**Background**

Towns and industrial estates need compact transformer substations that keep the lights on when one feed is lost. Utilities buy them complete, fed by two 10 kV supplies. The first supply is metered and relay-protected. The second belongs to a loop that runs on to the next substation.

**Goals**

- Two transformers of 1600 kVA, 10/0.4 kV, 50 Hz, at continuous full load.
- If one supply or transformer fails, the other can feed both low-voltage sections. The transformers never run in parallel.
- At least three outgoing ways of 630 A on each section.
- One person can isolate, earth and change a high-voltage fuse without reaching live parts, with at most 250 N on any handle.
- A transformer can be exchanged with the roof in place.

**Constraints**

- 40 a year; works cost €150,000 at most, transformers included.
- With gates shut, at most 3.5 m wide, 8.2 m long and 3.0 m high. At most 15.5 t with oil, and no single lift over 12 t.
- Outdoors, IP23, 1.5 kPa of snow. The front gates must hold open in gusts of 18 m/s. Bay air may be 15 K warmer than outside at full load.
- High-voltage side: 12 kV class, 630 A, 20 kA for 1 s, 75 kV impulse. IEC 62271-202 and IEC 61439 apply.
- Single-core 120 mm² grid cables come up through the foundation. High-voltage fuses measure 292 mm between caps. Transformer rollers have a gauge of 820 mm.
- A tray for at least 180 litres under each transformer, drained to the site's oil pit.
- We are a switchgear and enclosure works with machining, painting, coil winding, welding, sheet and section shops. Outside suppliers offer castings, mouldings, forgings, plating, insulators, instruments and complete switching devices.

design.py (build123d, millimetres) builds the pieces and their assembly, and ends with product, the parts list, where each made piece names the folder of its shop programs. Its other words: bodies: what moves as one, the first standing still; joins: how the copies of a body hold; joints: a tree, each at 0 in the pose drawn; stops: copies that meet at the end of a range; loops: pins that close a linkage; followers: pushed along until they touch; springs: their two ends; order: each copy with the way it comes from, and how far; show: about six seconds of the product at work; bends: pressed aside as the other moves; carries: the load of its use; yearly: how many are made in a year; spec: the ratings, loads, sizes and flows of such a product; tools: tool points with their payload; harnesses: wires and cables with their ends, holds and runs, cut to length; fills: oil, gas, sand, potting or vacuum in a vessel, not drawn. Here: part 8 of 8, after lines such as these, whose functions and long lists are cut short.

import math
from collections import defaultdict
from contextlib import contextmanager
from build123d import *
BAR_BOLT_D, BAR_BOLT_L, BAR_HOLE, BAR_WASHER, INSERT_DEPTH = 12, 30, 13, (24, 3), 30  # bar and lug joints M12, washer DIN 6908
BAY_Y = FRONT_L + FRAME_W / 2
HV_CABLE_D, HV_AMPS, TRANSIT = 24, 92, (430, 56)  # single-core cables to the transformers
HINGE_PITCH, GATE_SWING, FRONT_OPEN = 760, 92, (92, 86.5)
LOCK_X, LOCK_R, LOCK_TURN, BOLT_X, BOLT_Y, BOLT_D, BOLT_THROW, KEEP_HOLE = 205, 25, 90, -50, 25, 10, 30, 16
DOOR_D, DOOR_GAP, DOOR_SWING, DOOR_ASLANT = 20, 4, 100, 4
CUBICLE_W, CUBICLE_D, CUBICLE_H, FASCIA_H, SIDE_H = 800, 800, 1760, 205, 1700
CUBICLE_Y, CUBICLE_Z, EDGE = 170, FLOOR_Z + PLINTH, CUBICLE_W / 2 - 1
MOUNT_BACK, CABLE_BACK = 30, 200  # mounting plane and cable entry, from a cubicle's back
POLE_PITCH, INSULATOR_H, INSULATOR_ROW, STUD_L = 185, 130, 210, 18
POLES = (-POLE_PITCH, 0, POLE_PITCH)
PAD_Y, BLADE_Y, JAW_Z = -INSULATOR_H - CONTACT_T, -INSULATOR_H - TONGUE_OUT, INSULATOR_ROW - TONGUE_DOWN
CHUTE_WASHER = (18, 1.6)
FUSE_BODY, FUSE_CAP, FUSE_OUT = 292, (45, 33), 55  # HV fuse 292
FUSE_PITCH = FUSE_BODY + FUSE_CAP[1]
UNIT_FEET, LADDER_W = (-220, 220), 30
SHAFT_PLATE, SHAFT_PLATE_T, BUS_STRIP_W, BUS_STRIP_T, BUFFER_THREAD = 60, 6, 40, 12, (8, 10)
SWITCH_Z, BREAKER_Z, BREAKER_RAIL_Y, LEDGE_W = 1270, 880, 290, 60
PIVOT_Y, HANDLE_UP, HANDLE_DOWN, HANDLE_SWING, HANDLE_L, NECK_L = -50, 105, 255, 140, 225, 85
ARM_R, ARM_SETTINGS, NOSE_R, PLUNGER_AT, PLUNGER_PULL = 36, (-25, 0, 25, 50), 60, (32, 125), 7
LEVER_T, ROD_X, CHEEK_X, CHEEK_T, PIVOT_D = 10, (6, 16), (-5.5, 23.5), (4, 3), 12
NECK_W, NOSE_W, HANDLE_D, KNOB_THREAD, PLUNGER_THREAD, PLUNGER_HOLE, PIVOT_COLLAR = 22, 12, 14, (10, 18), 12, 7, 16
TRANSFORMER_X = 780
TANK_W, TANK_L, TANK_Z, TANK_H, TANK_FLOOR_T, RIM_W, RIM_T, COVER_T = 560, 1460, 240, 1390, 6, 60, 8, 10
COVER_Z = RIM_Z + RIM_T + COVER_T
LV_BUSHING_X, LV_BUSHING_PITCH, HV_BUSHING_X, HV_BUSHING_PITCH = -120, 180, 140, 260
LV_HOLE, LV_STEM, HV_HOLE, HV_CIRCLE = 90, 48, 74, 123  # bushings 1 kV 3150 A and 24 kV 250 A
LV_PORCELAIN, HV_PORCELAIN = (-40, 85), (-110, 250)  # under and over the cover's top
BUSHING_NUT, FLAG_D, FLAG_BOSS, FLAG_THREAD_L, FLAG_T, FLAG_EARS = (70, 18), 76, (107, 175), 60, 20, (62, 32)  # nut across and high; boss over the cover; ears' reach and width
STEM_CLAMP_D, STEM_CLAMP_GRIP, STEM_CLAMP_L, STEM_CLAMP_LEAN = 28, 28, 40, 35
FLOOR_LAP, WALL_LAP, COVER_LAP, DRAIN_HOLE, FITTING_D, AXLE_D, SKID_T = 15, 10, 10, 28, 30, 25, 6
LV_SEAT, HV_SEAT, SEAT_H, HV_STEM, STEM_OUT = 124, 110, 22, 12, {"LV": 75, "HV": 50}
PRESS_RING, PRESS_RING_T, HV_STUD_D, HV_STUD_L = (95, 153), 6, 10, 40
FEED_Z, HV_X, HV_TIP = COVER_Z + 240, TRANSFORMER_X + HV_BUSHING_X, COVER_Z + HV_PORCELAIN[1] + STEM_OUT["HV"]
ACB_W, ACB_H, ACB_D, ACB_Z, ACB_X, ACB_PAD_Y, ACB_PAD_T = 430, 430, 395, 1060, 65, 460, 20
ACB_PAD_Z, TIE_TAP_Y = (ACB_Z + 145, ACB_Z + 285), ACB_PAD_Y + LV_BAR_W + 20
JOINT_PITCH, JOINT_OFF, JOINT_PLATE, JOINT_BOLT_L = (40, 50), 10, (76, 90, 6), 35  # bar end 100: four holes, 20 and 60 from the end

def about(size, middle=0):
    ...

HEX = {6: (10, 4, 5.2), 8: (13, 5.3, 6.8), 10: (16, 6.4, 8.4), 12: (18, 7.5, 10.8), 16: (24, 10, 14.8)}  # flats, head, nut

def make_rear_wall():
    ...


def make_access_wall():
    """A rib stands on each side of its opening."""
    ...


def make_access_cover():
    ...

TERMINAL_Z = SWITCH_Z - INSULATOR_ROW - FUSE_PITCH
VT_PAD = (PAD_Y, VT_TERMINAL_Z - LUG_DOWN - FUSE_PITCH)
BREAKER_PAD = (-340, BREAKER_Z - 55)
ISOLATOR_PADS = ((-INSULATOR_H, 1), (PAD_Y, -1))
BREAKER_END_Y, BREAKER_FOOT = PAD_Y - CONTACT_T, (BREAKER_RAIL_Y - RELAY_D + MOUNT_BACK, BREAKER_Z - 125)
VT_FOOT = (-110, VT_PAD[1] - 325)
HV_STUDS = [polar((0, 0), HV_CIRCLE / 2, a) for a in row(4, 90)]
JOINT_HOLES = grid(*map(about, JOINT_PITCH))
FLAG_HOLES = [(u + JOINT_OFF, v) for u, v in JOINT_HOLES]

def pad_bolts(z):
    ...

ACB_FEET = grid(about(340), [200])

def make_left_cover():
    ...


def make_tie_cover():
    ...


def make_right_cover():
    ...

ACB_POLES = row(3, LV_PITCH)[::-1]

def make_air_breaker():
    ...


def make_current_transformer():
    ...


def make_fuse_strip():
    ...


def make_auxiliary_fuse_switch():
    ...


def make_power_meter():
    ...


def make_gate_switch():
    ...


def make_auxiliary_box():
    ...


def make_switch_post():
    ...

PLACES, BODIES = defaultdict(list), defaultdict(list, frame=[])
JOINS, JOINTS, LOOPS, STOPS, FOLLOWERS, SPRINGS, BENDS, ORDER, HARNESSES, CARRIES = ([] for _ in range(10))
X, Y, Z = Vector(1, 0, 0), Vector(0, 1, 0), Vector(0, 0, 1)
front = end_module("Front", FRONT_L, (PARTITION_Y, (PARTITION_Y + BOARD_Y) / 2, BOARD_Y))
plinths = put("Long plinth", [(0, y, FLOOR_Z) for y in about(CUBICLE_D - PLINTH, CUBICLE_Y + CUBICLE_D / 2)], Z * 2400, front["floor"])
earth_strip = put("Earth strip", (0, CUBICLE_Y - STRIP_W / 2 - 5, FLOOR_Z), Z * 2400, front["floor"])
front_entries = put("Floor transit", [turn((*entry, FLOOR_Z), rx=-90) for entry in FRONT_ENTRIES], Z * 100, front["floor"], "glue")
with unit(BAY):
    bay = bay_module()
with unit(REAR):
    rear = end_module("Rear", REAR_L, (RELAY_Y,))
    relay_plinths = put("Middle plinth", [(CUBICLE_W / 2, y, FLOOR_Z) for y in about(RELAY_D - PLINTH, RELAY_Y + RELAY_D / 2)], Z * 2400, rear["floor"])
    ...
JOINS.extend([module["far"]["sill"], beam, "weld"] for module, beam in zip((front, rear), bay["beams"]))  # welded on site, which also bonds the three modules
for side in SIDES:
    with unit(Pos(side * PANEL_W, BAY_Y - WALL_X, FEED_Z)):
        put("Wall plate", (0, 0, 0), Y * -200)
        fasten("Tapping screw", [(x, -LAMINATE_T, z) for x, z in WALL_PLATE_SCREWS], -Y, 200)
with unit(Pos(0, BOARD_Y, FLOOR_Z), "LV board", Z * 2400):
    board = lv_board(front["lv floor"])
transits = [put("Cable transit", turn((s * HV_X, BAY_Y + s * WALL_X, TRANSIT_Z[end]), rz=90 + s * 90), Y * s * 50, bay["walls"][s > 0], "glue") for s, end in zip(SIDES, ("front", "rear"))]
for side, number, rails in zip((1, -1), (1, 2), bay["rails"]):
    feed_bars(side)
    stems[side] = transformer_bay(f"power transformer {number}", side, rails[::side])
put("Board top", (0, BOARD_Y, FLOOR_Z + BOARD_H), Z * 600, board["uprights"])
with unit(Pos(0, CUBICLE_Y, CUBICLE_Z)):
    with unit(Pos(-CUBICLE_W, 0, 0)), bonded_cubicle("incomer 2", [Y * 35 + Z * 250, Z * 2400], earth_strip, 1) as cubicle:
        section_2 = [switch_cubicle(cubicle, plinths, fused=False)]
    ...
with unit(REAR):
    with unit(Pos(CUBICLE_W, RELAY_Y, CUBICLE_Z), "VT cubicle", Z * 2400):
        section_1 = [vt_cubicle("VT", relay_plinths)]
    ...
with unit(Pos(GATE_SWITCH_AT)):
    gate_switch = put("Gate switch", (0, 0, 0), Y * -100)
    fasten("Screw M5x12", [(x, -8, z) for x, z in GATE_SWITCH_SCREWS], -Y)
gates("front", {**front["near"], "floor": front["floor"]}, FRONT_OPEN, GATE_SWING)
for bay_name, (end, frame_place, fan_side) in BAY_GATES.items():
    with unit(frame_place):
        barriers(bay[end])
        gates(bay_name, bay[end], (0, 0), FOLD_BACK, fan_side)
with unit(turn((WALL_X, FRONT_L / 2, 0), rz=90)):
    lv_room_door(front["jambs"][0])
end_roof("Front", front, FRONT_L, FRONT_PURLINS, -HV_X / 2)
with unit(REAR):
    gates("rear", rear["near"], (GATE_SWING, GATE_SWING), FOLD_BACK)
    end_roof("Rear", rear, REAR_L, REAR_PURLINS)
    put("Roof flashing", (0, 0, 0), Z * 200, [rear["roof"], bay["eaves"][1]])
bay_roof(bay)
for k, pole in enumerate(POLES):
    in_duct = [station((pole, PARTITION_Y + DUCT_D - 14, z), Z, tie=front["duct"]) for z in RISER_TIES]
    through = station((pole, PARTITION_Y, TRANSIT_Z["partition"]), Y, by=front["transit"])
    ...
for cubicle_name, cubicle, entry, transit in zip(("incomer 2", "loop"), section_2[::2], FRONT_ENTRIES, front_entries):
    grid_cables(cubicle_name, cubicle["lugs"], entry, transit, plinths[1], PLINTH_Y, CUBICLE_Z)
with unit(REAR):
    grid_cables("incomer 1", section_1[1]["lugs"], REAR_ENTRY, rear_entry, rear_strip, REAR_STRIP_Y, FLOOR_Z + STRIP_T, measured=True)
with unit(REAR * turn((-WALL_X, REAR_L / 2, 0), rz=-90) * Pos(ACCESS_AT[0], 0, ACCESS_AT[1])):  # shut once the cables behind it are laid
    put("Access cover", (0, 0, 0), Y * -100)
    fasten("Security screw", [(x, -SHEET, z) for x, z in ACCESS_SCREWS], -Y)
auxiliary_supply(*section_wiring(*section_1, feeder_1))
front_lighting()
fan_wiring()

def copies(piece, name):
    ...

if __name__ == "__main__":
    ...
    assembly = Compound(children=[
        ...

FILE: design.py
        *copies(make_left_cover(), "Left cover"),  # Left cover
        *copies(make_tie_cover(), "Tie cover"),  # Tie cover
        *copies(make_right_cover(), "Right cover"),  # Right cover
        *copies(make_air_breaker(), "Air breaker"),  # Air breaker
        *copies(make_current_transformer(), "Current transformer"),  # Current transformer
        *copies(make_fuse_strip(), "Fuse strip"),  # Fuse strip
        *copies(make_auxiliary_fuse_switch(), "Auxiliary fuse switch"),  # Auxiliary fuse switch
        *copies(make_power_meter(), "Power meter"),  # Power meter
        *copies(make_gate_switch(), "Gate switch"),  # Gate switch
        *copies(make_auxiliary_box(), "Auxiliary box"),  # Auxiliary box
        *copies(make_switch_post(), "Switch post"),  # Switch post
        *copies(make_rear_wall(), "Rear wall"),  # Rear wall
        *copies(make_access_wall(), "Access wall"),  # Access wall
        *copies(make_access_cover(), "Access cover"),  # Access cover
    ])

STEEL, STRONG_STEEL, CORE_STEEL = "mild steel S235", "structural steel S355", "grain-oriented electrical steel"
BOLT_STEEL, PIN_STEEL, STAINLESS = "bolt steel 23MnB4", "alloy steel 42CrMo4", "stainless steel 304"
COPPER, ALUMINIUM, BUS_ALLOY, LAMINATE = "copper ETP", "aluminium 1350", "aluminium 6101-T6", "GPO-3 laminate"
BLUE, DARK, GREY, RED, TANK_GREY = "#2c4788 paint", "#2c2f33 paint", "#c9cac6 paint", "#b5432c paint", "#6b7466 paint"
ZINC, GLAZE, LAMINATE_RED = "zinc steel", "#5a2e1e plastic", "#9c3428 plastic"
PITCHES = {6: 1, 8: 1.25, 10: 1.5, 12: 1.75, 16: 2, 30: 2, 48: 3}


def made(material, finish, **more):
    return {"material": material, "finish": finish, **more}


def bought(name, material=None, finish=None, grams=None, **more):
    return {"bought": name, **({"material": material, "finish": finish, "grams": grams} if material else {}), **more}


def thread(d, start, end, male=False, pitch=None):
    return {"male": male, "d": d, "pitch": pitch or PITCHES[d], "from": list(start), "to": list(end)}


def pole_threads(y, z, way, xs=POLES):
    return [thread(BAR_BOLT_D, (x, y, z), Vector(x, y, z) + way * INSERT_DEPTH) for x in xs]


def lock_thread(s):
    return [thread(PLUNGER_THREAD, (0, 0, 0), (-CHEEK_T[s > 0], 0, 0), True, 1.5)]


def throw(drive, angle):
    """Pull the plunger, swing the handle, let the plunger drop in."""
    moves = (("plunger", PLUNGER_PULL, 0.15), ("handle", angle, 0.7), ("plunger", 0, 0.15))
    return [{"move": {f"{drive} {part}": to}, "seconds": seconds} for part, to, seconds in moves]


STUD_THREADS = [thread(12, (0, 0, 0), (0, 0, -STUD_L), True), thread(12, (0, 0, INSULATOR_H), (0, 0, INSULATOR_H - INSERT_DEPTH))]
BREAKER_THREADS = pole_threads(BREAKER_END_Y, BREAKER_Z, -Y) + pole_threads(*BREAKER_PAD, Z) + pole_threads(*BREAKER_FOOT, Z, UNIT_FEET)
VT_THREADS = pole_threads(*VT_PAD, Y) + pole_threads(*VT_FOOT, Z, UNIT_FEET)
FITTING_THREAD = [thread(FITTING_D, (0, 0, 0), (0, 0, -COVER_T - 6), True)]
ACB_THREADS = [thread(BAR_BOLT_D, (x - ACB_PAD_T / 2, *spot), (x + ACB_PAD_T / 2, *spot)) for x in ACB_POLES for z in ACB_PAD_Z for spot in pad_bolts(z)]
ACB_THREADS += [thread(12, (*spot, ACB_Z), (*spot, ACB_Z + INSERT_DEPTH)) for spot in ACB_FEET]
FLAG_THREADS = [thread(BAR_BOLT_D, *((x, y, FEED_Z - COVER_Z + z) for y in about(FLAG_T))) for x, z in FLAG_HOLES]
FLAG_THREADS += [thread(LV_STEM, (0, 0, FLAG_BOSS[0]), (0, 0, FLAG_BOSS[0] + FLAG_THREAD_L))]
JOINT_THREADS = [thread(BAR_BOLT_D, (*spot, 0), (*spot, JOINT_PLATE[2] + BAR_WASHER[1] - JOINT_BOLT_L), True) for spot in JOINT_HOLES]
RING_THREADS = [thread(HV_STUD_D, (*spot, 0), (*spot, PRESS_RING_T - HV_STUD_L), True) for spot in HV_STUDS]

PIECES = {  # a bought unit of several materials is listed under its main one
    "Earth screw": bought("thread-forming hexagon earthing screw M6 x 10", STEEL, ZINC, 4, threads=[thread(6, (0, 0, 0), (0, 0, -10), True, -1)]),
    "Screw M5x12": bought("ISO7045 M5x12"),
    "Bolt M6x16": bought("ISO4017 M6x16"),
    "Bolt M8x16": bought("ISO4017 M8x16"),
    "Bolt M10x16": bought("ISO4017 M10x16"),
    "Bolt M12x25": bought("ISO4017 M12x25"),
    "Bar bolt": bought("hexagon bolt M12 x 30, 8.8, with captive conical washer DIN 6908", BOLT_STEEL, ZINC, 50, threads=[thread(12, (0, 0, 0), (0, 0, BAR_WASHER[1] - BAR_BOLT_L), True)]),
    "Sealing nut": bought("flanged sealing nut M12 with polyamide ring", STEEL, ZINC, 24, threads=[thread(12, (0, 0, 0), (0, 0, HEX[12][2]))]),
    "Nut M12": bought("ISO4032 M12"),
    "Lock nut M16": bought("ISO7040 M16"),
    "Tapping screw": bought("TAPPING 4.8x16"),
    "Security screw": bought("tamper-proof tapping screw 4.8 x 16, pin hexagon", "stainless steel 304", "steel", 3, threads=[thread(4.8, (0, 0, 0), (0, 0, -16), True, -1.6)]),
    "Weld stud": bought("weld-on earthing stud M6 x 16 with its nut", STEEL, ZINC, 7),  # stud and nut are drawn as one
    "Shoulder screw": bought("socket shoulder screw 8 x 8, M6, with locking patch", PIN_STEEL, "blackened steel", 10, threads=[thread(6, (0, 0, 0), (0, 0, -9.5), True)]),
    "Blade screw": bought("socket shoulder screw 10 x 30, M8, with locking patch", "stainless steel 304", "stainless steel", 32, threads=[thread(8, (0, 0, 0), (0, 0, -11), True)]),
    "Sill": made(STRONG_STEEL, DARK),
    "Front base beam": made(STEEL, DARK),
    "Rear base beam": made(STEEL, DARK),
    "Bay base beam": made(STRONG_STEEL, DARK),
    "Cross member": made(STEEL, DARK),
    "Middle beam": made(STRONG_STEEL, DARK),
    "Post": made(STEEL, DARK),
    "Bay post": made(STEEL, DARK),
    "Lintel": made(STEEL, DARK),
    "Front eave": made(STEEL, DARK),
    "Rear eave": made(STEEL, DARK),
    "Bay eave": made(STEEL, DARK),
    "Wall panel": made(STEEL, GREY),
    "Bar wall": made(STEEL, GREY),
    "Cable wall": made(STEEL, GREY),
    "Cable transit": bought("rubber cable transit for three cables 24", "rubber EPDM", "black rubber", 700),
    "Floor transit": bought("rubber cable transit for three cables 28", "rubber EPDM", "black rubber", 670),
    "Grommet": bought("open grommet 22 for a hole 28 in 2 mm sheet", "rubber EPDM", "black rubber", 4),
    "Cable duct": made(STEEL, GREY),
    "Cable hanger": made(STEEL, DARK),
    "Link hanger": made(STEEL, DARK),
    "Link cleat": bought("three-way short-circuit cable cleat for 30 mm at 150 centres, 12 kN a way, with steel weld plate, polyamide jaws and stainless bolts M10", STEEL, "black plastic", 2300),
    "Steel conduit": made(STEEL, DARK),
    "Bay partition": made(STEEL, GREY),
    "Front floor": made(STEEL, GREY),
    "LV floor": made(STEEL, GREY),
    "Rear floor": made(STEEL, GREY),
    "Long plinth": made(STEEL, GREY),
    "Middle plinth": made(STEEL, GREY),
    "Cable bearer": made(STEEL, GREY),
    "Short plinth": made(STEEL, GREY),
    "End plinth": made(STEEL, DARK),
    "End screen": made(STEEL, GREY),
    "Bus screen": made(STEEL, GREY),
    "Earth strip": made(STEEL, DARK),
    "Earth terminal": made(STEEL, ZINC),
    "Jamb": made(STEEL, DARK),
    "HV partition": made(STEEL, GREY),
    "Front roof cheek": made(STEEL, GREY),
    "Fan cheek": made(STEEL, GREY),
    "Rear roof cheek": made(STEEL, GREY),
    "Gable": made(STEEL, GREY),
    "Purlin": made(STRONG_STEEL, DARK),
    "Bay purlin": made(STRONG_STEEL, DARK),
    "Front roof": made(STEEL, DARK),
    "Rear roof": made(STEEL, DARK),
    "Rain bar": made(STEEL, DARK),
    "Roof flashing": made(STEEL, DARK),
    "Bay roof": made(STEEL, DARK),
    "Lifting lug": made(STEEL, DARK),
    "Pad eye": made(STRONG_STEEL, DARK),
    "Oil tray": made(STEEL, DARK),
    "Oil gully": bought("weld-in oil drain DN100 with flame trap", STEEL, ZINC, 750),
    "Transformer rail": made(STRONG_STEEL, DARK),
    "Left leaf": made(STEEL, BLUE),
    "Right leaf": made(STEEL, BLUE),
    "Left bay leaf": made(STEEL, BLUE),
    "Right bay leaf": made(STEEL, BLUE),
    "Leaf rib": made(STEEL, BLUE),
    "Cover strip": made(STEEL, BLUE),
    "Bay cover strip": made(STEEL, BLUE),
    "Louvre": bought("weld-in steel weather louvre 1000 x 680 with mesh", STEEL, BLUE, 9500),
    "Fan louvre": bought("weld-in steel weather louvre 1000 x 680 with extract fan 630 and thermostat, 230 V 400 W, 7000 m3/h", STEEL, BLUE, 27000),
    "Room fan": bought("weld-in wall extract fan 250 with weather louvre and thermostat, 230 V 50 W, 1000 m3/h", STEEL, GREY, 4200),
    "Gate seal": bought("self-adhesive EPDM foam strip 20 x 5, 9 m, and head strip 12 x 30, 2.4 m", "foam", "dark grey rubber", 240),
    "Bay gate seal": bought("self-adhesive EPDM foam strip 20 x 5, 9.7 m", "foam", "dark grey rubber", 135),
    "Gate hinge pin": bought("weld-on gate pin hinge 20 x 140", STEEL, DARK, 205),
    "Gate hinge socket": bought("weld-on gate pin hinge 20 x 140", STEEL, BLUE, 120),
    "Door hinge pin": bought("weld-on cabinet flag hinge 14 x 80, left hand", STEEL, GREY, 65),
    "Door hinge socket": bought("weld-on cabinet flag hinge 14 x 80, left hand", STEEL, GREY, 43),
    "Right hinge pin": bought("weld-on cabinet flag hinge 14 x 80, right hand", STEEL, GREY, 65),
    "Right hinge socket": bought("weld-on cabinet flag hinge 14 x 80, right hand", STEEL, GREY, 43),
    "Lock boss": made(STEEL, BLUE),
    "Lock spindle": made(STEEL, ZINC),
    "Lock washer": bought("rubber washer 16 x 24 x 3", "rubber EPDM", "black rubber", 1),
    "Lock crank": made(STEEL, BLUE),
    "Lock rod": made(STEEL, BLUE),
    "Bay lock rod": made(STEEL, BLUE),
    "Rod guide": made(STEEL, BLUE),
    "Shoot bolt case": bought("weld-on shoot bolt 10 x 150 with friction spring", STEEL, BLUE, 260),
    "Shoot bolt": bought("weld-on shoot bolt 10 x 150 with friction spring", STEEL, BLUE, 100),
    "Stay rod": made(STRONG_STEEL, ZINC),
    "Stay eye": made(STEEL, BLUE),
    "Stay guide": made(STEEL, GREY),
    "Cam lock barrel": bought("key-operated cylinder cam lock in a weld-in steel case 29 x 20, quarter turn, cam 66", STEEL, ZINC, 75),
    "Cam lock plug": bought("key-operated cylinder cam lock in a weld-in steel case 29 x 20, quarter turn, cam 66", "zinc", "blackened steel", 75),
    "Plug with key": bought("key-operated cylinder cam lock in a weld-in steel case 29 x 20, quarter turn, cam 66", "zinc", "blackened steel", 82),
    "LV room door": made(STEEL, BLUE),
    "Drive sector": made(STEEL, ZINC),
    "Red drive sector": made(STEEL, RED),
    "Drive cheek": made(STEEL, ZINC),
    "Drive back plate": made(STEEL, ZINC),
    "Switch interlock plate": made(STEEL, ZINC),
    "Incomer interlock plate": made(STEEL, ZINC),
    "VT interlock plate": made(STEEL, ZINC),
    "Switch rocker": made(STEEL, ZINC),
    "Incomer rocker": made(STEEL, ZINC),
    "VT rocker": made(STEEL, ZINC),
    "Drive pivot": made(STEEL, ZINC),
    "Drive lever": made(STEEL, ZINC),
    "Earthing lever": made(STEEL, RED),
    "Keyed drive lever": made(STEEL, ZINC),
    "Keyed earthing lever": made(STEEL, ZINC),
    "Short drive lever": made(STEEL, ZINC),
    "Short earthing lever": made(STEEL, RED),
    "Drive handle": made(STRONG_STEEL, ZINC),
    "Isolator handle": made(STRONG_STEEL, ZINC),
    "Earthing handle": made(STRONG_STEEL, RED),
    "Black knob": bought("tapered knob 34 x 52, M10", "bakelite", "black plastic", 45, threads=[thread(10, (0, HANDLE_L, 0), (0, HANDLE_L + 22, 0))]),
    "Red knob": bought("tapered knob 34 x 52, M10, red", "bakelite", "#b5432c plastic", 45, threads=[thread(10, (0, HANDLE_L, 0), (0, HANDLE_L + 22, 0))]),
    "Plunger body": bought("sprung locking plunger M12 x 1.5, pin 6, travel 7", STEEL, ZINC, 28, threads=[thread(PLUNGER_THREAD, (CHEEK_X[0], 0, 0), (CHEEK_X[0] - 4, 0, 0), True, 1.5)]),
    "Plunger pin": bought("sprung locking plunger M12 x 1.5, pin 6, travel 7", PIN_STEEL, ZINC, 22),
    "Switch rod": made(STRONG_STEEL, ZINC),
    "Earthing rod": made(STRONG_STEEL, ZINC),
    "Fuse isolator rod": made(STRONG_STEEL, ZINC),
    "Bus isolator rod": made(STRONG_STEEL, ZINC),
    "Line isolator rod": made(STRONG_STEEL, ZINC),
    "Breaker earthing rod": made(STRONG_STEEL, ZINC),
    "Line earthing rod": made(STRONG_STEEL, ZINC),
    "VT isolator rod": made(STRONG_STEEL, ZINC),
    "VT earthing rod": made(STRONG_STEEL, ZINC),
    "Bus earthing rod": made(STRONG_STEEL, ZINC),
    "Rod screw": bought("socket shoulder screw 8 x 12, M6, with locking patch", PIN_STEEL, "blackened steel", 12, threads=[thread(6, (0, 0, 0), (0, 0, -9.5), True)]),
    "Drive crank": made(STEEL, ZINC),
    "Switch crank": made(STEEL, ZINC),
    "Switch buffer": bought("rubber buffer 25 x 30 with stud M8 x 10", "rubber NR", "black rubber", 28, threads=[thread(BUFFER_THREAD[0], (0, 0, 0), (0, 0, -BUFFER_THREAD[1]), True)]),
    "Crank pin": made(STEEL, ZINC),
    "Anchor pin": made(STRONG_STEEL, ZINC),
    "Opening spring": made("spring steel", "blackened steel"),
    "Link crank": made(STEEL, ZINC),
    "Shaft": made(STEEL, ZINC),
    "Switch shaft": made(STEEL, ZINC),
    "Shaft bush": bought("slit clip bush 25 x 32 for 5 mm plate, plastic", "acetal (POM)", "dark grey plastic", 8),
    "Shaft plate": made(STEEL, GREY),
    "Switch frame": made(STEEL, ZINC),
    "Post insulator": bought("indoor post insulator 12 kV, 4 kN, 130 high, M12 stud", "porcelain", GLAZE, 1100, threads=STUD_THREADS),
    "Bus strip": made(STEEL, GREY),
    "Surge arrester": bought("metal-oxide surge arrester 12 kV 10 kA, post type, 130 high, M12", "silicone", "#8a8f94 rubber", 950, threads=STUD_THREADS),
    "Switch contact": made(COPPER, "silver"),
    "Hinge contact": made(COPPER, "silver"),
    "Cable terminal": made(COPPER, "silver"),
    "Line terminal": made(COPPER, "silver"),
    "Breaker terminal": made(COPPER, "silver"),
    "VT terminal": made(COPPER, "silver"),
    "Switch blade": made(COPPER, "copper"),
    "Arcing blade": made(COPPER, "copper"),
    "Blade spacer": made("brass C360", "brass"),
    "Contact spring": made("spring steel", "blackened steel"),

    "Blade tie": made("pultruded GRP", "#c9b458 plastic"),
    "Blade link": made(LAMINATE, LAMINATE_RED),
    "Link pin": made(STEEL, ZINC),
    "Arc chute": made("acrylic", "#e8dfc4 plastic"),
    "Earthing comb": made(COPPER, "copper"),
    "Door hook": made(STEEL, ZINC),
    "Door keeper": made(STEEL, GREY),
    "Door pawl": made(STEEL, ZINC),
    "Pawl pin": made(STEEL, ZINC),
    "HV fuse": bought("HV fuse link 12 kV 160 A, 292", "porcelain", GLAZE, 3900),
    "Fuse clip": made("phosphor bronze", "silver"),
    "Link bar": made(ALUMINIUM, "aluminium"),
    "Riser bar": made(ALUMINIUM, "aluminium"),
    "Breaker bottom bar": made(ALUMINIUM, "aluminium"),
    "Long dropper": made(ALUMINIUM, "aluminium"),
    "Middle dropper": made(ALUMINIUM, "aluminium"),
    "Short dropper": made(ALUMINIUM, "aluminium"),
    "Front busbar": made(BUS_ALLOY, "aluminium"),
    "Rear busbar": made(BUS_ALLOY, "aluminium"),
    "Isolator frame": bought("rotary disconnector 12 kV 630 A 20 kA", "cast epoxy", GLAZE, 21000,
                             threads=[thread(BAR_BOLT_D, (x, y, s * INSULATOR_ROW), (x, y + INSERT_DEPTH, s * INSULATOR_ROW)) for x in POLES for y, s in ISOLATOR_PADS]),
    "Isolator rotor": bought("rotary disconnector 12 kV 630 A 20 kA", COPPER, "copper", 6000),
    "Vacuum breaker": bought("vacuum circuit breaker 12 kV 630 A 20 kA with magnetic actuator 230 V", "cast epoxy", "#8c2f23 plastic", 35000, threads=BREAKER_THREADS),
    "Voltage transformer": bought("three-phase cast-resin voltage transformer 10 kV / 100 V, 225 VA, with built-in fuses", "cast epoxy", "#4a2a20 plastic", 72000, threads=VT_THREADS),
    "Mounting rail": made(STEEL, GREY),
    "Breaker rail": made(STEEL, GREY),
    "Breaker ledge": made(STEEL, GREY),
    "Switch bearer": made(STEEL, GREY),
    "Switch ladder": made(STEEL, GREY),
    "Loop ladder": made(STEEL, GREY),
    "Lamp stile": made(STEEL, GREY),
    "Drive stile": made(STEEL, GREY),
    "Plain stile": made(STEEL, GREY),
    "Side drive stile": made(STEEL, GREY),
    "Side lamp stile": made(STEEL, GREY),
    "Left incomer stile": made(STEEL, GREY),
    "Right incomer stile": made(STEEL, GREY),
    "Left VT stile": made(STEEL, GREY),
    "Right VT stile": made(STEEL, GREY),
    "Fascia": made(STEEL, GREY),
    "Kick rail": made(STEEL, GREY),
    "Wide kick rail": made(STEEL, GREY),
    "Incomer middle rail": made(STEEL, GREY),
    "VT middle rail": made(STEEL, GREY),
    "Cable screen": made(STEEL, GREY),
    "Loop screen": made(STEEL, GREY),
    "Switch guard": made(STEEL, GREY),
    "Switch barrier": made(LAMINATE, LAMINATE_RED),
    "Isolator barrier": made(LAMINATE, LAMINATE_RED),
    "Cubicle side": made(STEEL, GREY),
    "Relay cubicle side": made(STEEL, GREY),
    "Cubicle door": made(STEEL, GREY),
    "Side cubicle door": made(STEEL, GREY),
    "Window seal": bought("glazing rubber ring 106 x 82 for 2 mm sheet and 3 mm pane", "rubber EPDM", "black rubber", 22),
    "Window pane": made("PC", "clear"),
    "Lamp hatch": made(STEEL, GREY),
    "Hatch lock": bought("snap-in hatch lock 22 with key", "zinc", "blackened steel", 60),
    "Warning sign": bought("self-adhesive warning triangle 100", "PVC", "#e2b52c plastic", 6),
    "Rating plate": made("aluminium 5052-H32", "aluminium"),
    "Cable door": made(STEEL, GREY),
    "Incomer door": made(STEEL, GREY),
    "VT door": made(STEEL, GREY),
    "Relay box": made(STEEL, GREY),
    "Terminal rail": bought("top-hat rail EN 60715 35 x 7.5, 480 long", STEEL, ZINC, 165),
    "Terminal strip": bought("block of 20 rail terminals 2.5 mm2, 500 V 24 A, with earth terminal and end stops", "PA6 V0", "#9a9c99 plastic", 190),
    "Control breaker": bought("miniature circuit breaker 2-pole C4, 230 V 4 A", "PA6 V0", "white plastic", 230),
    "VT breaker": bought("miniature circuit breaker 3-pole Z2, 400 V 2 A", "PA6 V0", "white plastic", 345),
    "Control UPS": bought("rail-mounted uninterruptible power supply 230 V 300 VA with battery", "PC V0", "dark grey plastic", 2600),
    "Cubicle lamp": bought("self-adhesive LED cabinet lamp 230 V 3 W, class II", "PC V0", "white plastic", 110),
    "Cable transformer": bought("three-phase cable current transformer 200/5 A, 10 VA", "cast epoxy", "#4a2a20 plastic", 6000),
    "Meter niche": made(STEEL, GREY),
    "Energy meter": bought("three-phase energy meter 100 V 5 A, 2 W", "PC V0", "#d8d9d4 plastic", 1200),
    "Protection relay": bought("numerical protection relay 230 V 10 W", "PC V0", "#8d9294 plastic", 2600),
    "Voltmeter": bought("moving-iron panel voltmeter 120 x 120, 100 V", "PC V0", "white plastic", 350),
    "Flag relay": bought("drop-flag signal relay 230 V 2 W", "PC V0", "black plastic", 150),
    "Twin lamp": bought("twin indicator lamp 230 V 1 W", "PC V0", "black plastic", 40),
    "Control switch": bought("breaker control switch 230 V 10 A", "PC V0", "black plastic", 180),
    "Cam switch": bought("selector cam switch 230 V 10 A", "PC V0", "#a9acab plastic", 140),
    "Amber lamp": bought("LED indicator 22 mm 230 V 1 W, amber", "PC V0", "#d98a2b plastic", 20),
    "Red lamp": bought("LED indicator 22 mm 230 V 1 W, red", "PC V0", "#b5322c plastic", 20),
    "Blue lamp": bought("LED indicator 22 mm 230 V 1 W, blue", "PC V0", "#56658a plastic", 20),
    "Close button": bought("push button 22 mm 230 V 3 A, grey", "PC V0", "#6c7b80 plastic", 35),
    "Trip button": bought("push button 22 mm 230 V 3 A, red", "PC V0", "#b5432c plastic", 35),
    "Meter window": bought("snap-in inspection hood 364 x 238", "PC", "clear", 480),
    "Lamp switch": bought("snap-in lamp switch 16 x 40, 250 V 6 A", "PA6", "black plastic", 12),
    "Key socket": bought("interlock key socket 230 V", "PA6", "#77797a plastic", 60),
    "Key release": bought("solenoid key-release switch 22 mm, coil 230 V, one break contact 6 A, detents at 0 and 90", "PA6", "#77797a plastic", 110),
    "Release key": bought("solenoid key-release switch 22 mm, coil 230 V, one break contact 6 A, detents at 0 and 90", "brass", "chrome", 20),
    "Test socket": bought("panel test socket 46 x 22, 250 V 10 A", "PA6", "black plastic", 25),
    "Blanking cover": bought("snap-in blanking cover 70 x 128", "ABS V0", "#c9cac6 plastic", 30),
    "Tank floor": made(STEEL, TANK_GREY),
    "Long fin wall": made("steel DC01", TANK_GREY),
    "Short fin wall": made("steel DC01", TANK_GREY),
    "Drain fin wall": made("steel DC01", TANK_GREY),
    "Drain valve": bought("weld-in oil drain and sampling valve DN22 with cap", STEEL, ZINC, 450),
    "Tank rim": made(STEEL, TANK_GREY),
    "Tank cover": made(STEEL, TANK_GREY),
    "Cover insert": made(STAINLESS, TANK_GREY),
    "Bushing gasket": made("rubber NBR", "black rubber"),
    "Relief valve": bought("tank relief valve and filler 0.3 bar, M30 x 2", "brass", "brass", 600, threads=FITTING_THREAD),
    "Oil gauge": bought("float oil level indicator, M30 x 2", "PC", "clear", 350, threads=FITTING_THREAD),
    "Tap switch": bought("off-circuit rotary tap switch 12 kV 63 A, three decks, five positions, with weld-in flange", STEEL, RED, 2600),
    "Skid": made(STEEL, TANK_GREY),
    "Roller": bought("pair of steel transformer rollers 125 x 50 on their axle, gauge 820, 2500 kg each", STEEL, "blackened steel", 11000),
    "Chock": made(STEEL, RED),
    "Chock foot": made(STEEL, RED),
    "Limb": made(CORE_STEEL, "steel"),
    "Yoke": made(CORE_STEEL, "steel"),
    "Yoke clamp": made(STEEL, RED),
    "Tapped yoke clamp": made(STEEL, RED),
    "Clamp bolt": bought("long hexagon bolt M16 x 280, 8.8", BOLT_STEEL, ZINC, 470, threads=[thread(16, (0, 0, -223), (0, 0, -280), True)]),
    "Tie hoop": made(STEEL, RED),
    "Lead cleat": made("laminated pressboard", "beech"),
    "Core foot": made("laminated pressboard", "beech"),
    "Coil end board": made("laminated pressboard", "beech"),
    "LV coil": made("copper winding", "copper"),
    "First LV lead": made(COPPER, "copper"),
    "Second LV lead": made(COPPER, "copper"),
    "Third LV lead": made(COPPER, "copper"),
    "Star bar": made(COPPER, "copper"),
    "Coil barrier": made("insulation winding", "beech"),
    "HV coil": made("copper winding", "copper"),
    "HV bushing": made("porcelain", GLAZE),
    "Bushing ring": bought("bushing press ring DIN 42538 with four captive bolts M10 x 40, 8.8, with oil-tight sealing patches", STEEL, ZINC, 660, threads=RING_THREADS),
    "HV stem": made("brass C260", "brass", threads=[thread(12, (0, 0, HV_PORCELAIN[1] - 10), (0, 0, HV_PORCELAIN[1] + STEM_OUT["HV"]), True)]),
    "LV bushing top": made("porcelain", GLAZE),
    "LV bushing foot": made("porcelain", GLAZE),
    "LV stem": made(COPPER, "copper", threads=[thread(LV_STEM, (0, 0, LV_PORCELAIN[1] - 10), (0, 0, LV_PORCELAIN[1] + STEM_OUT["LV"]), True)]),
    "LV flag": bought("bushing flag DIN 43675, 3150 A, M48 x 3, slit, with two pinch bolts M10, tinned", "brass", "brass", 4000, threads=FLAG_THREADS),
    "Bushing nut": bought("bushing nut M48 x 3, 70 x 18", "brass", "brass", 370, threads=[thread(LV_STEM, (0, 0, LV_PORCELAIN[1]), (0, 0, LV_PORCELAIN[1] + BUSHING_NUT[1]))]),
    "Stem clamp": bought("transformer terminal clamp M12, 250 A, for a conductor of 25 to 70 mm2", "brass", "brass", 240, threads=[thread(HV_STEM, (0, 0, -STEM_CLAMP_GRIP), (0, 0, 2))]),
    "Barrier": made("pine", "#c0281e paint"),
    "Barrier hook": made(STEEL, DARK),
    "First feed bar": made(COPPER, "copper"),
    "Second feed bar": made(COPPER, "copper"),
    "Third feed bar": made(COPPER, "copper"),
    "Fourth feed bar": made(COPPER, "copper"),
    "Wall plate": made(LAMINATE, LAMINATE_RED),
    "Incomer bar": made(COPPER, "copper"),
    "Upper tap": made(COPPER, "copper"),
    "Middle tap": made(COPPER, "copper"),
    "Lower tap": made(COPPER, "copper"),
    "Neutral tap": made(COPPER, "copper"),
    "Upper tie tap": made(COPPER, "copper"),
    "Middle tie tap": made(COPPER, "copper"),
    "Lower tie tap": made(COPPER, "copper"),
    "Short LV busbar": made(COPPER, "copper"),
    "Middle LV busbar": made(COPPER, "copper"),
    "Long LV busbar": made(COPPER, "copper"),
    "Neutral busbar": made(COPPER, "copper"),
    "Board upright": made(STEEL, GREY),
    "Bus support": made(LAMINATE, LAMINATE_RED),
    "Board top": made(STEEL, GREY),
    "Breaker shelf": made(STEEL, GREY),
    "Instrument panel": made(STEEL, GREY),
    "Left cover": made(STEEL, GREY),
    "Tie cover": made(STEEL, GREY),
    "Right cover": made(STEEL, GREY),
    "Air breaker": bought("air circuit breaker 3-pole 2500 A 65 kA, motor charged 230 V, with closing release coil, two auxiliary break contacts and a lock that holds it open while its key is out; two keys for three breakers", "BMC", "dark grey plastic", 62000, threads=ACB_THREADS),
    "Current transformer": bought("three-phase bar current transformer 3 x 2500/5 for 100 x 10 at 120, with its bar clip", "PC V0", "black plastic", 3300),
    "Fuse strip": bought("vertical NH3 fuse-switch 630 A for 185 mm bars, with sprung hook contacts and latch", "PA6-GF30 V0", "#3a3d40 plastic", 7500),
    "Auxiliary fuse switch": bought("flush NH000 fuse-switch, 3-pole, 690 V 100 kA, with fuses of 10 A", "PA6-GF30 V0", "#3a3d40 plastic", 900),
    "Power meter": bought("panel power meter 96 x 96, 400 V 5 A, 3 W", "PC V0", "black plastic", 380),
    "Gate switch": bought("surface light switch 250 V 10 A, IP54", "PC V0", "white plastic", 110),
    "Auxiliary box": bought("surface distribution box 230 V 16 A with changeover relay and four circuit breakers C6", "PC V0", "#d8d9d4 plastic", 2100),
    "Switch post": made(STEEL, DARK),
    "Rear wall": made(STEEL, GREY),
    "Access wall": made(STEEL, GREY),
    "Access cover": made(STEEL, GREY),
    "Wide wall panel": made(STEEL, GREY),
    "Bar brace": made(LAMINATE, LAMINATE_RED),
    "Tie brace": made(LAMINATE, LAMINATE_RED),
    "Short brace": made(LAMINATE, LAMINATE_RED),
    "Stub brace": made(LAMINATE, LAMINATE_RED),
    "Flexible link": bought("laminated flexible copper connector 100 x 10, 210 long, press-welded ends", COPPER, "copper", 1900),
    "Joint set": bought("busbar joint set: pressure plate 76 x 90 with four captive bolts M12 x 35, 8.8, and conical washers", BOLT_STEEL, ZINC, 520, threads=JOINT_THREADS),
    "Lock sector": made(STEEL, ZINC),
    "Key lock body": bought("trapped-key bolt lock 46 x 40, M12 x 1.5, sprung bolt 6 x 36, travel 16", "zinc", "#a9acab paint", 300, threads=lock_thread(1)),
    "Key lock bolt": bought("trapped-key bolt lock 46 x 40, M12 x 1.5, sprung bolt 6 x 36, travel 16", PIN_STEEL, ZINC, 30),
    "Short lock body": bought("trapped-key bolt lock 46 x 40, M12 x 1.5, sprung stepped bolt 6 x 14, travel 11", "zinc", "#a9acab paint", 300, threads=lock_thread(-1)),
    "Short lock bolt": bought("trapped-key bolt lock 46 x 40, M12 x 1.5, sprung stepped bolt 6 x 14, travel 11", PIN_STEEL, ZINC, 25),
    "Slim lock body": bought("trapped-key bolt lock 24 x 22 x 38 with two cylinders on one bolt, M12 x 1.5, sprung stepped bolt 6 x 14, travel 11", "zinc", "#a9acab paint", 130, threads=lock_thread(-1)),
    "Slim lock bolt": bought("trapped-key bolt lock 24 x 22 x 38 with two cylinders on one bolt, M12 x 1.5, sprung stepped bolt 6 x 14, travel 11", PIN_STEEL, ZINC, 20),
    "Twin lock body": bought("double trapped-key bolt lock 24 x 22 x 38, M12 x 1.5, two cylinders, each with its own sprung bolt 6 x 14, travel 11", "zinc", "#a9acab paint", 130, threads=lock_thread(-1)),
    "Twin lock bolt": bought("double trapped-key bolt lock 24 x 22 x 38, M12 x 1.5, two cylinders, each with its own sprung bolt 6 x 14, travel 11", PIN_STEEL, ZINC, 13),
    "Chute bolt": bought("hexagon bolt M6 x 16 with captive washer 18", STEEL, ZINC, 8, threads=[thread(6, (0, 0, 0), (0, 0, CHUTE_WASHER[1] - 16), True)]),
    "Keep sector": made(STEEL, ZINC),
    "Twin sector": made(STEEL, ZINC),
    "Stud strip": made(STEEL, ZINC),
    "Trip lever": bought("snap-in lever switch 46 x 22, 250 V 10 A, red", "PA6", "#b5432c plastic", 35),
}

product = {
    "name": "Compact twin-transformer substation 2 x 1600 kVA, 10/0.4 kV",
    "yearly": 40,
    "pieces": {name: piece if "bought" in piece else {"folder": name.lower().replace(" ", "_"), **piece} for name, piece in PIECES.items()},
    "bodies": BODIES,
    "joins": JOINS,
    "joints": JOINTS,
    "loops": LOOPS,
    "stops": STOPS,
    "followers": FOLLOWERS,
    "springs": SPRINGS,
    "bends": BENDS,
    "order": ORDER,
    # 10 kV, 630 A, section 1: grid cable, line disconnector, vacuum breaker, bus disconnector, bus with the VT,
    #   link cables, disconnector, fuses, cables of 92 A, right transformer.
    # 10 kV, 630 A, section 2: grid cable, load-break switch, bus with the loop cable and arresters,
    #   load-break switch, fuses, cables of 92 A, left transformer.
    # 400 V, 2309 A from each transformer: bars, air breaker, bus, four fused ways of 630 A; a third breaker ties the two buses.
    #   The lines end at the ways' terminals, over the floor holes that the consumers' cables come through.
    # 230 V, 10 A from either transformer, ahead of its air breaker: fuse switch, auxiliary box with changeover relay, and from its four breakers
    #   the motors and the two-of-three release of the air breakers; three fans of 4 A together, each on its own thermostat;
    #   the gate switch, lamps and key sockets of section 2; and section 1, where a breaker of 4 A and a UPS feed both relay doors,
    #   the vacuum breaker's actuator (close through both key releases, trip; on, off, ready), the sockets and the lamps.
    # 100 V, 2 A from the VT through its breaker: voltage relay, voltmeter, the incomer's relay and energy meter.
    # 5 A from the cable transformer through relay and energy meter, and from the LV transformers to the power meters.
    # Every switch, door and gate is worked by hand; the breakers' actuators are inside the bought units.
    "harnesses": HARNESSES,
    "fills": [{"in": f"Tank floor-{k}", "of": "mineral oil", "litres": 880} for k in (1, 2)],
    "carries": [*CARRIES, *({"on": [floor], "newtons": 1000} for floor in (front["lv floor"], rear["floor"]))],  # snow on the purlins, an operator on the floors
    "show": [
        *throw("transformer 2 switch", HANDLE_SWING),
        *throw("transformer 2 earthing", -HANDLE_SWING),
        {"move": {"transformer 2 door lock 1": LOCK_TURN, "transformer 2 door lock 2": LOCK_TURN}, "seconds": 0.4},
        {"move": {"transformer 2 door": DOOR_SWING, "right bay right gate": GATE_SWING, "left bay right gate": GATE_SWING}, "seconds": 1.2},
        {"move": {"right bay left gate": GATE_SWING, "left bay left gate": GATE_SWING}, "seconds": 1},
        {"move": {"transformer 2 door": 0}, "seconds": 0.8},
        {"move": {"front left gate": -FRONT_OPEN[0], "rear left gate": -GATE_SWING}, "seconds": 0.8},
        {"move": {"front right gate": -FRONT_OPEN[1], "rear right gate": -GATE_SWING}, "seconds": 0.8},
    ],
    "spec": {
        "grams": 13_800_000,
        "volts": 10_000, "amps": HV_AMPS, "hz": 50, "ka": 20, "bil_kv": 75, "watts_lost": 32_280, "cooling": "ONAN", "ip": "IP23",
        "mates": [
            ["HV fuse-1", "HV fuse 292"],
            ["Fuse clip-1", "HV clips 292", [POLES[0], CUBICLE_Y + CUBICLE_D - MOUNT_BACK + PAD_Y - FUSE_OUT, CUBICLE_Z + TERMINAL_Z + FUSE_PITCH / 2], [0, 0, 1]],
            ["Tank cover-1", "tank hole 24/250", [HV_X, BAY_Y, COVER_Z], [0, 0, 1]],
            ["Cover insert-1", "tank hole 1/3150", [TRANSFORMER_X + LV_BUSHING_X, BAY_Y + LV_BUSHING_PITCH / 2, COVER_Z], [0, 0, 1]],
            ["Incomer bar-1", "bar end 100"],
            ["Incomer door-1", "22 mm hole"],
            ["Instrument panel-1", "cutout 96"],
        ],
        "loads": [{"joint": f"transformer 2 {drive} handle", "newtons": 250} for drive in ("switch", "earthing")],
        "work": [{"drive": "transformer 2 switch handle", "by": "arm", "out": "transformer 2 switch blades", "travel": 38}],
        "swap": {"pull": [0, -1, 0], "grip": "HV fuse-1", "release": "transformer 2 door", "live": False, "tools": True},  # the door takes a key
    },
}
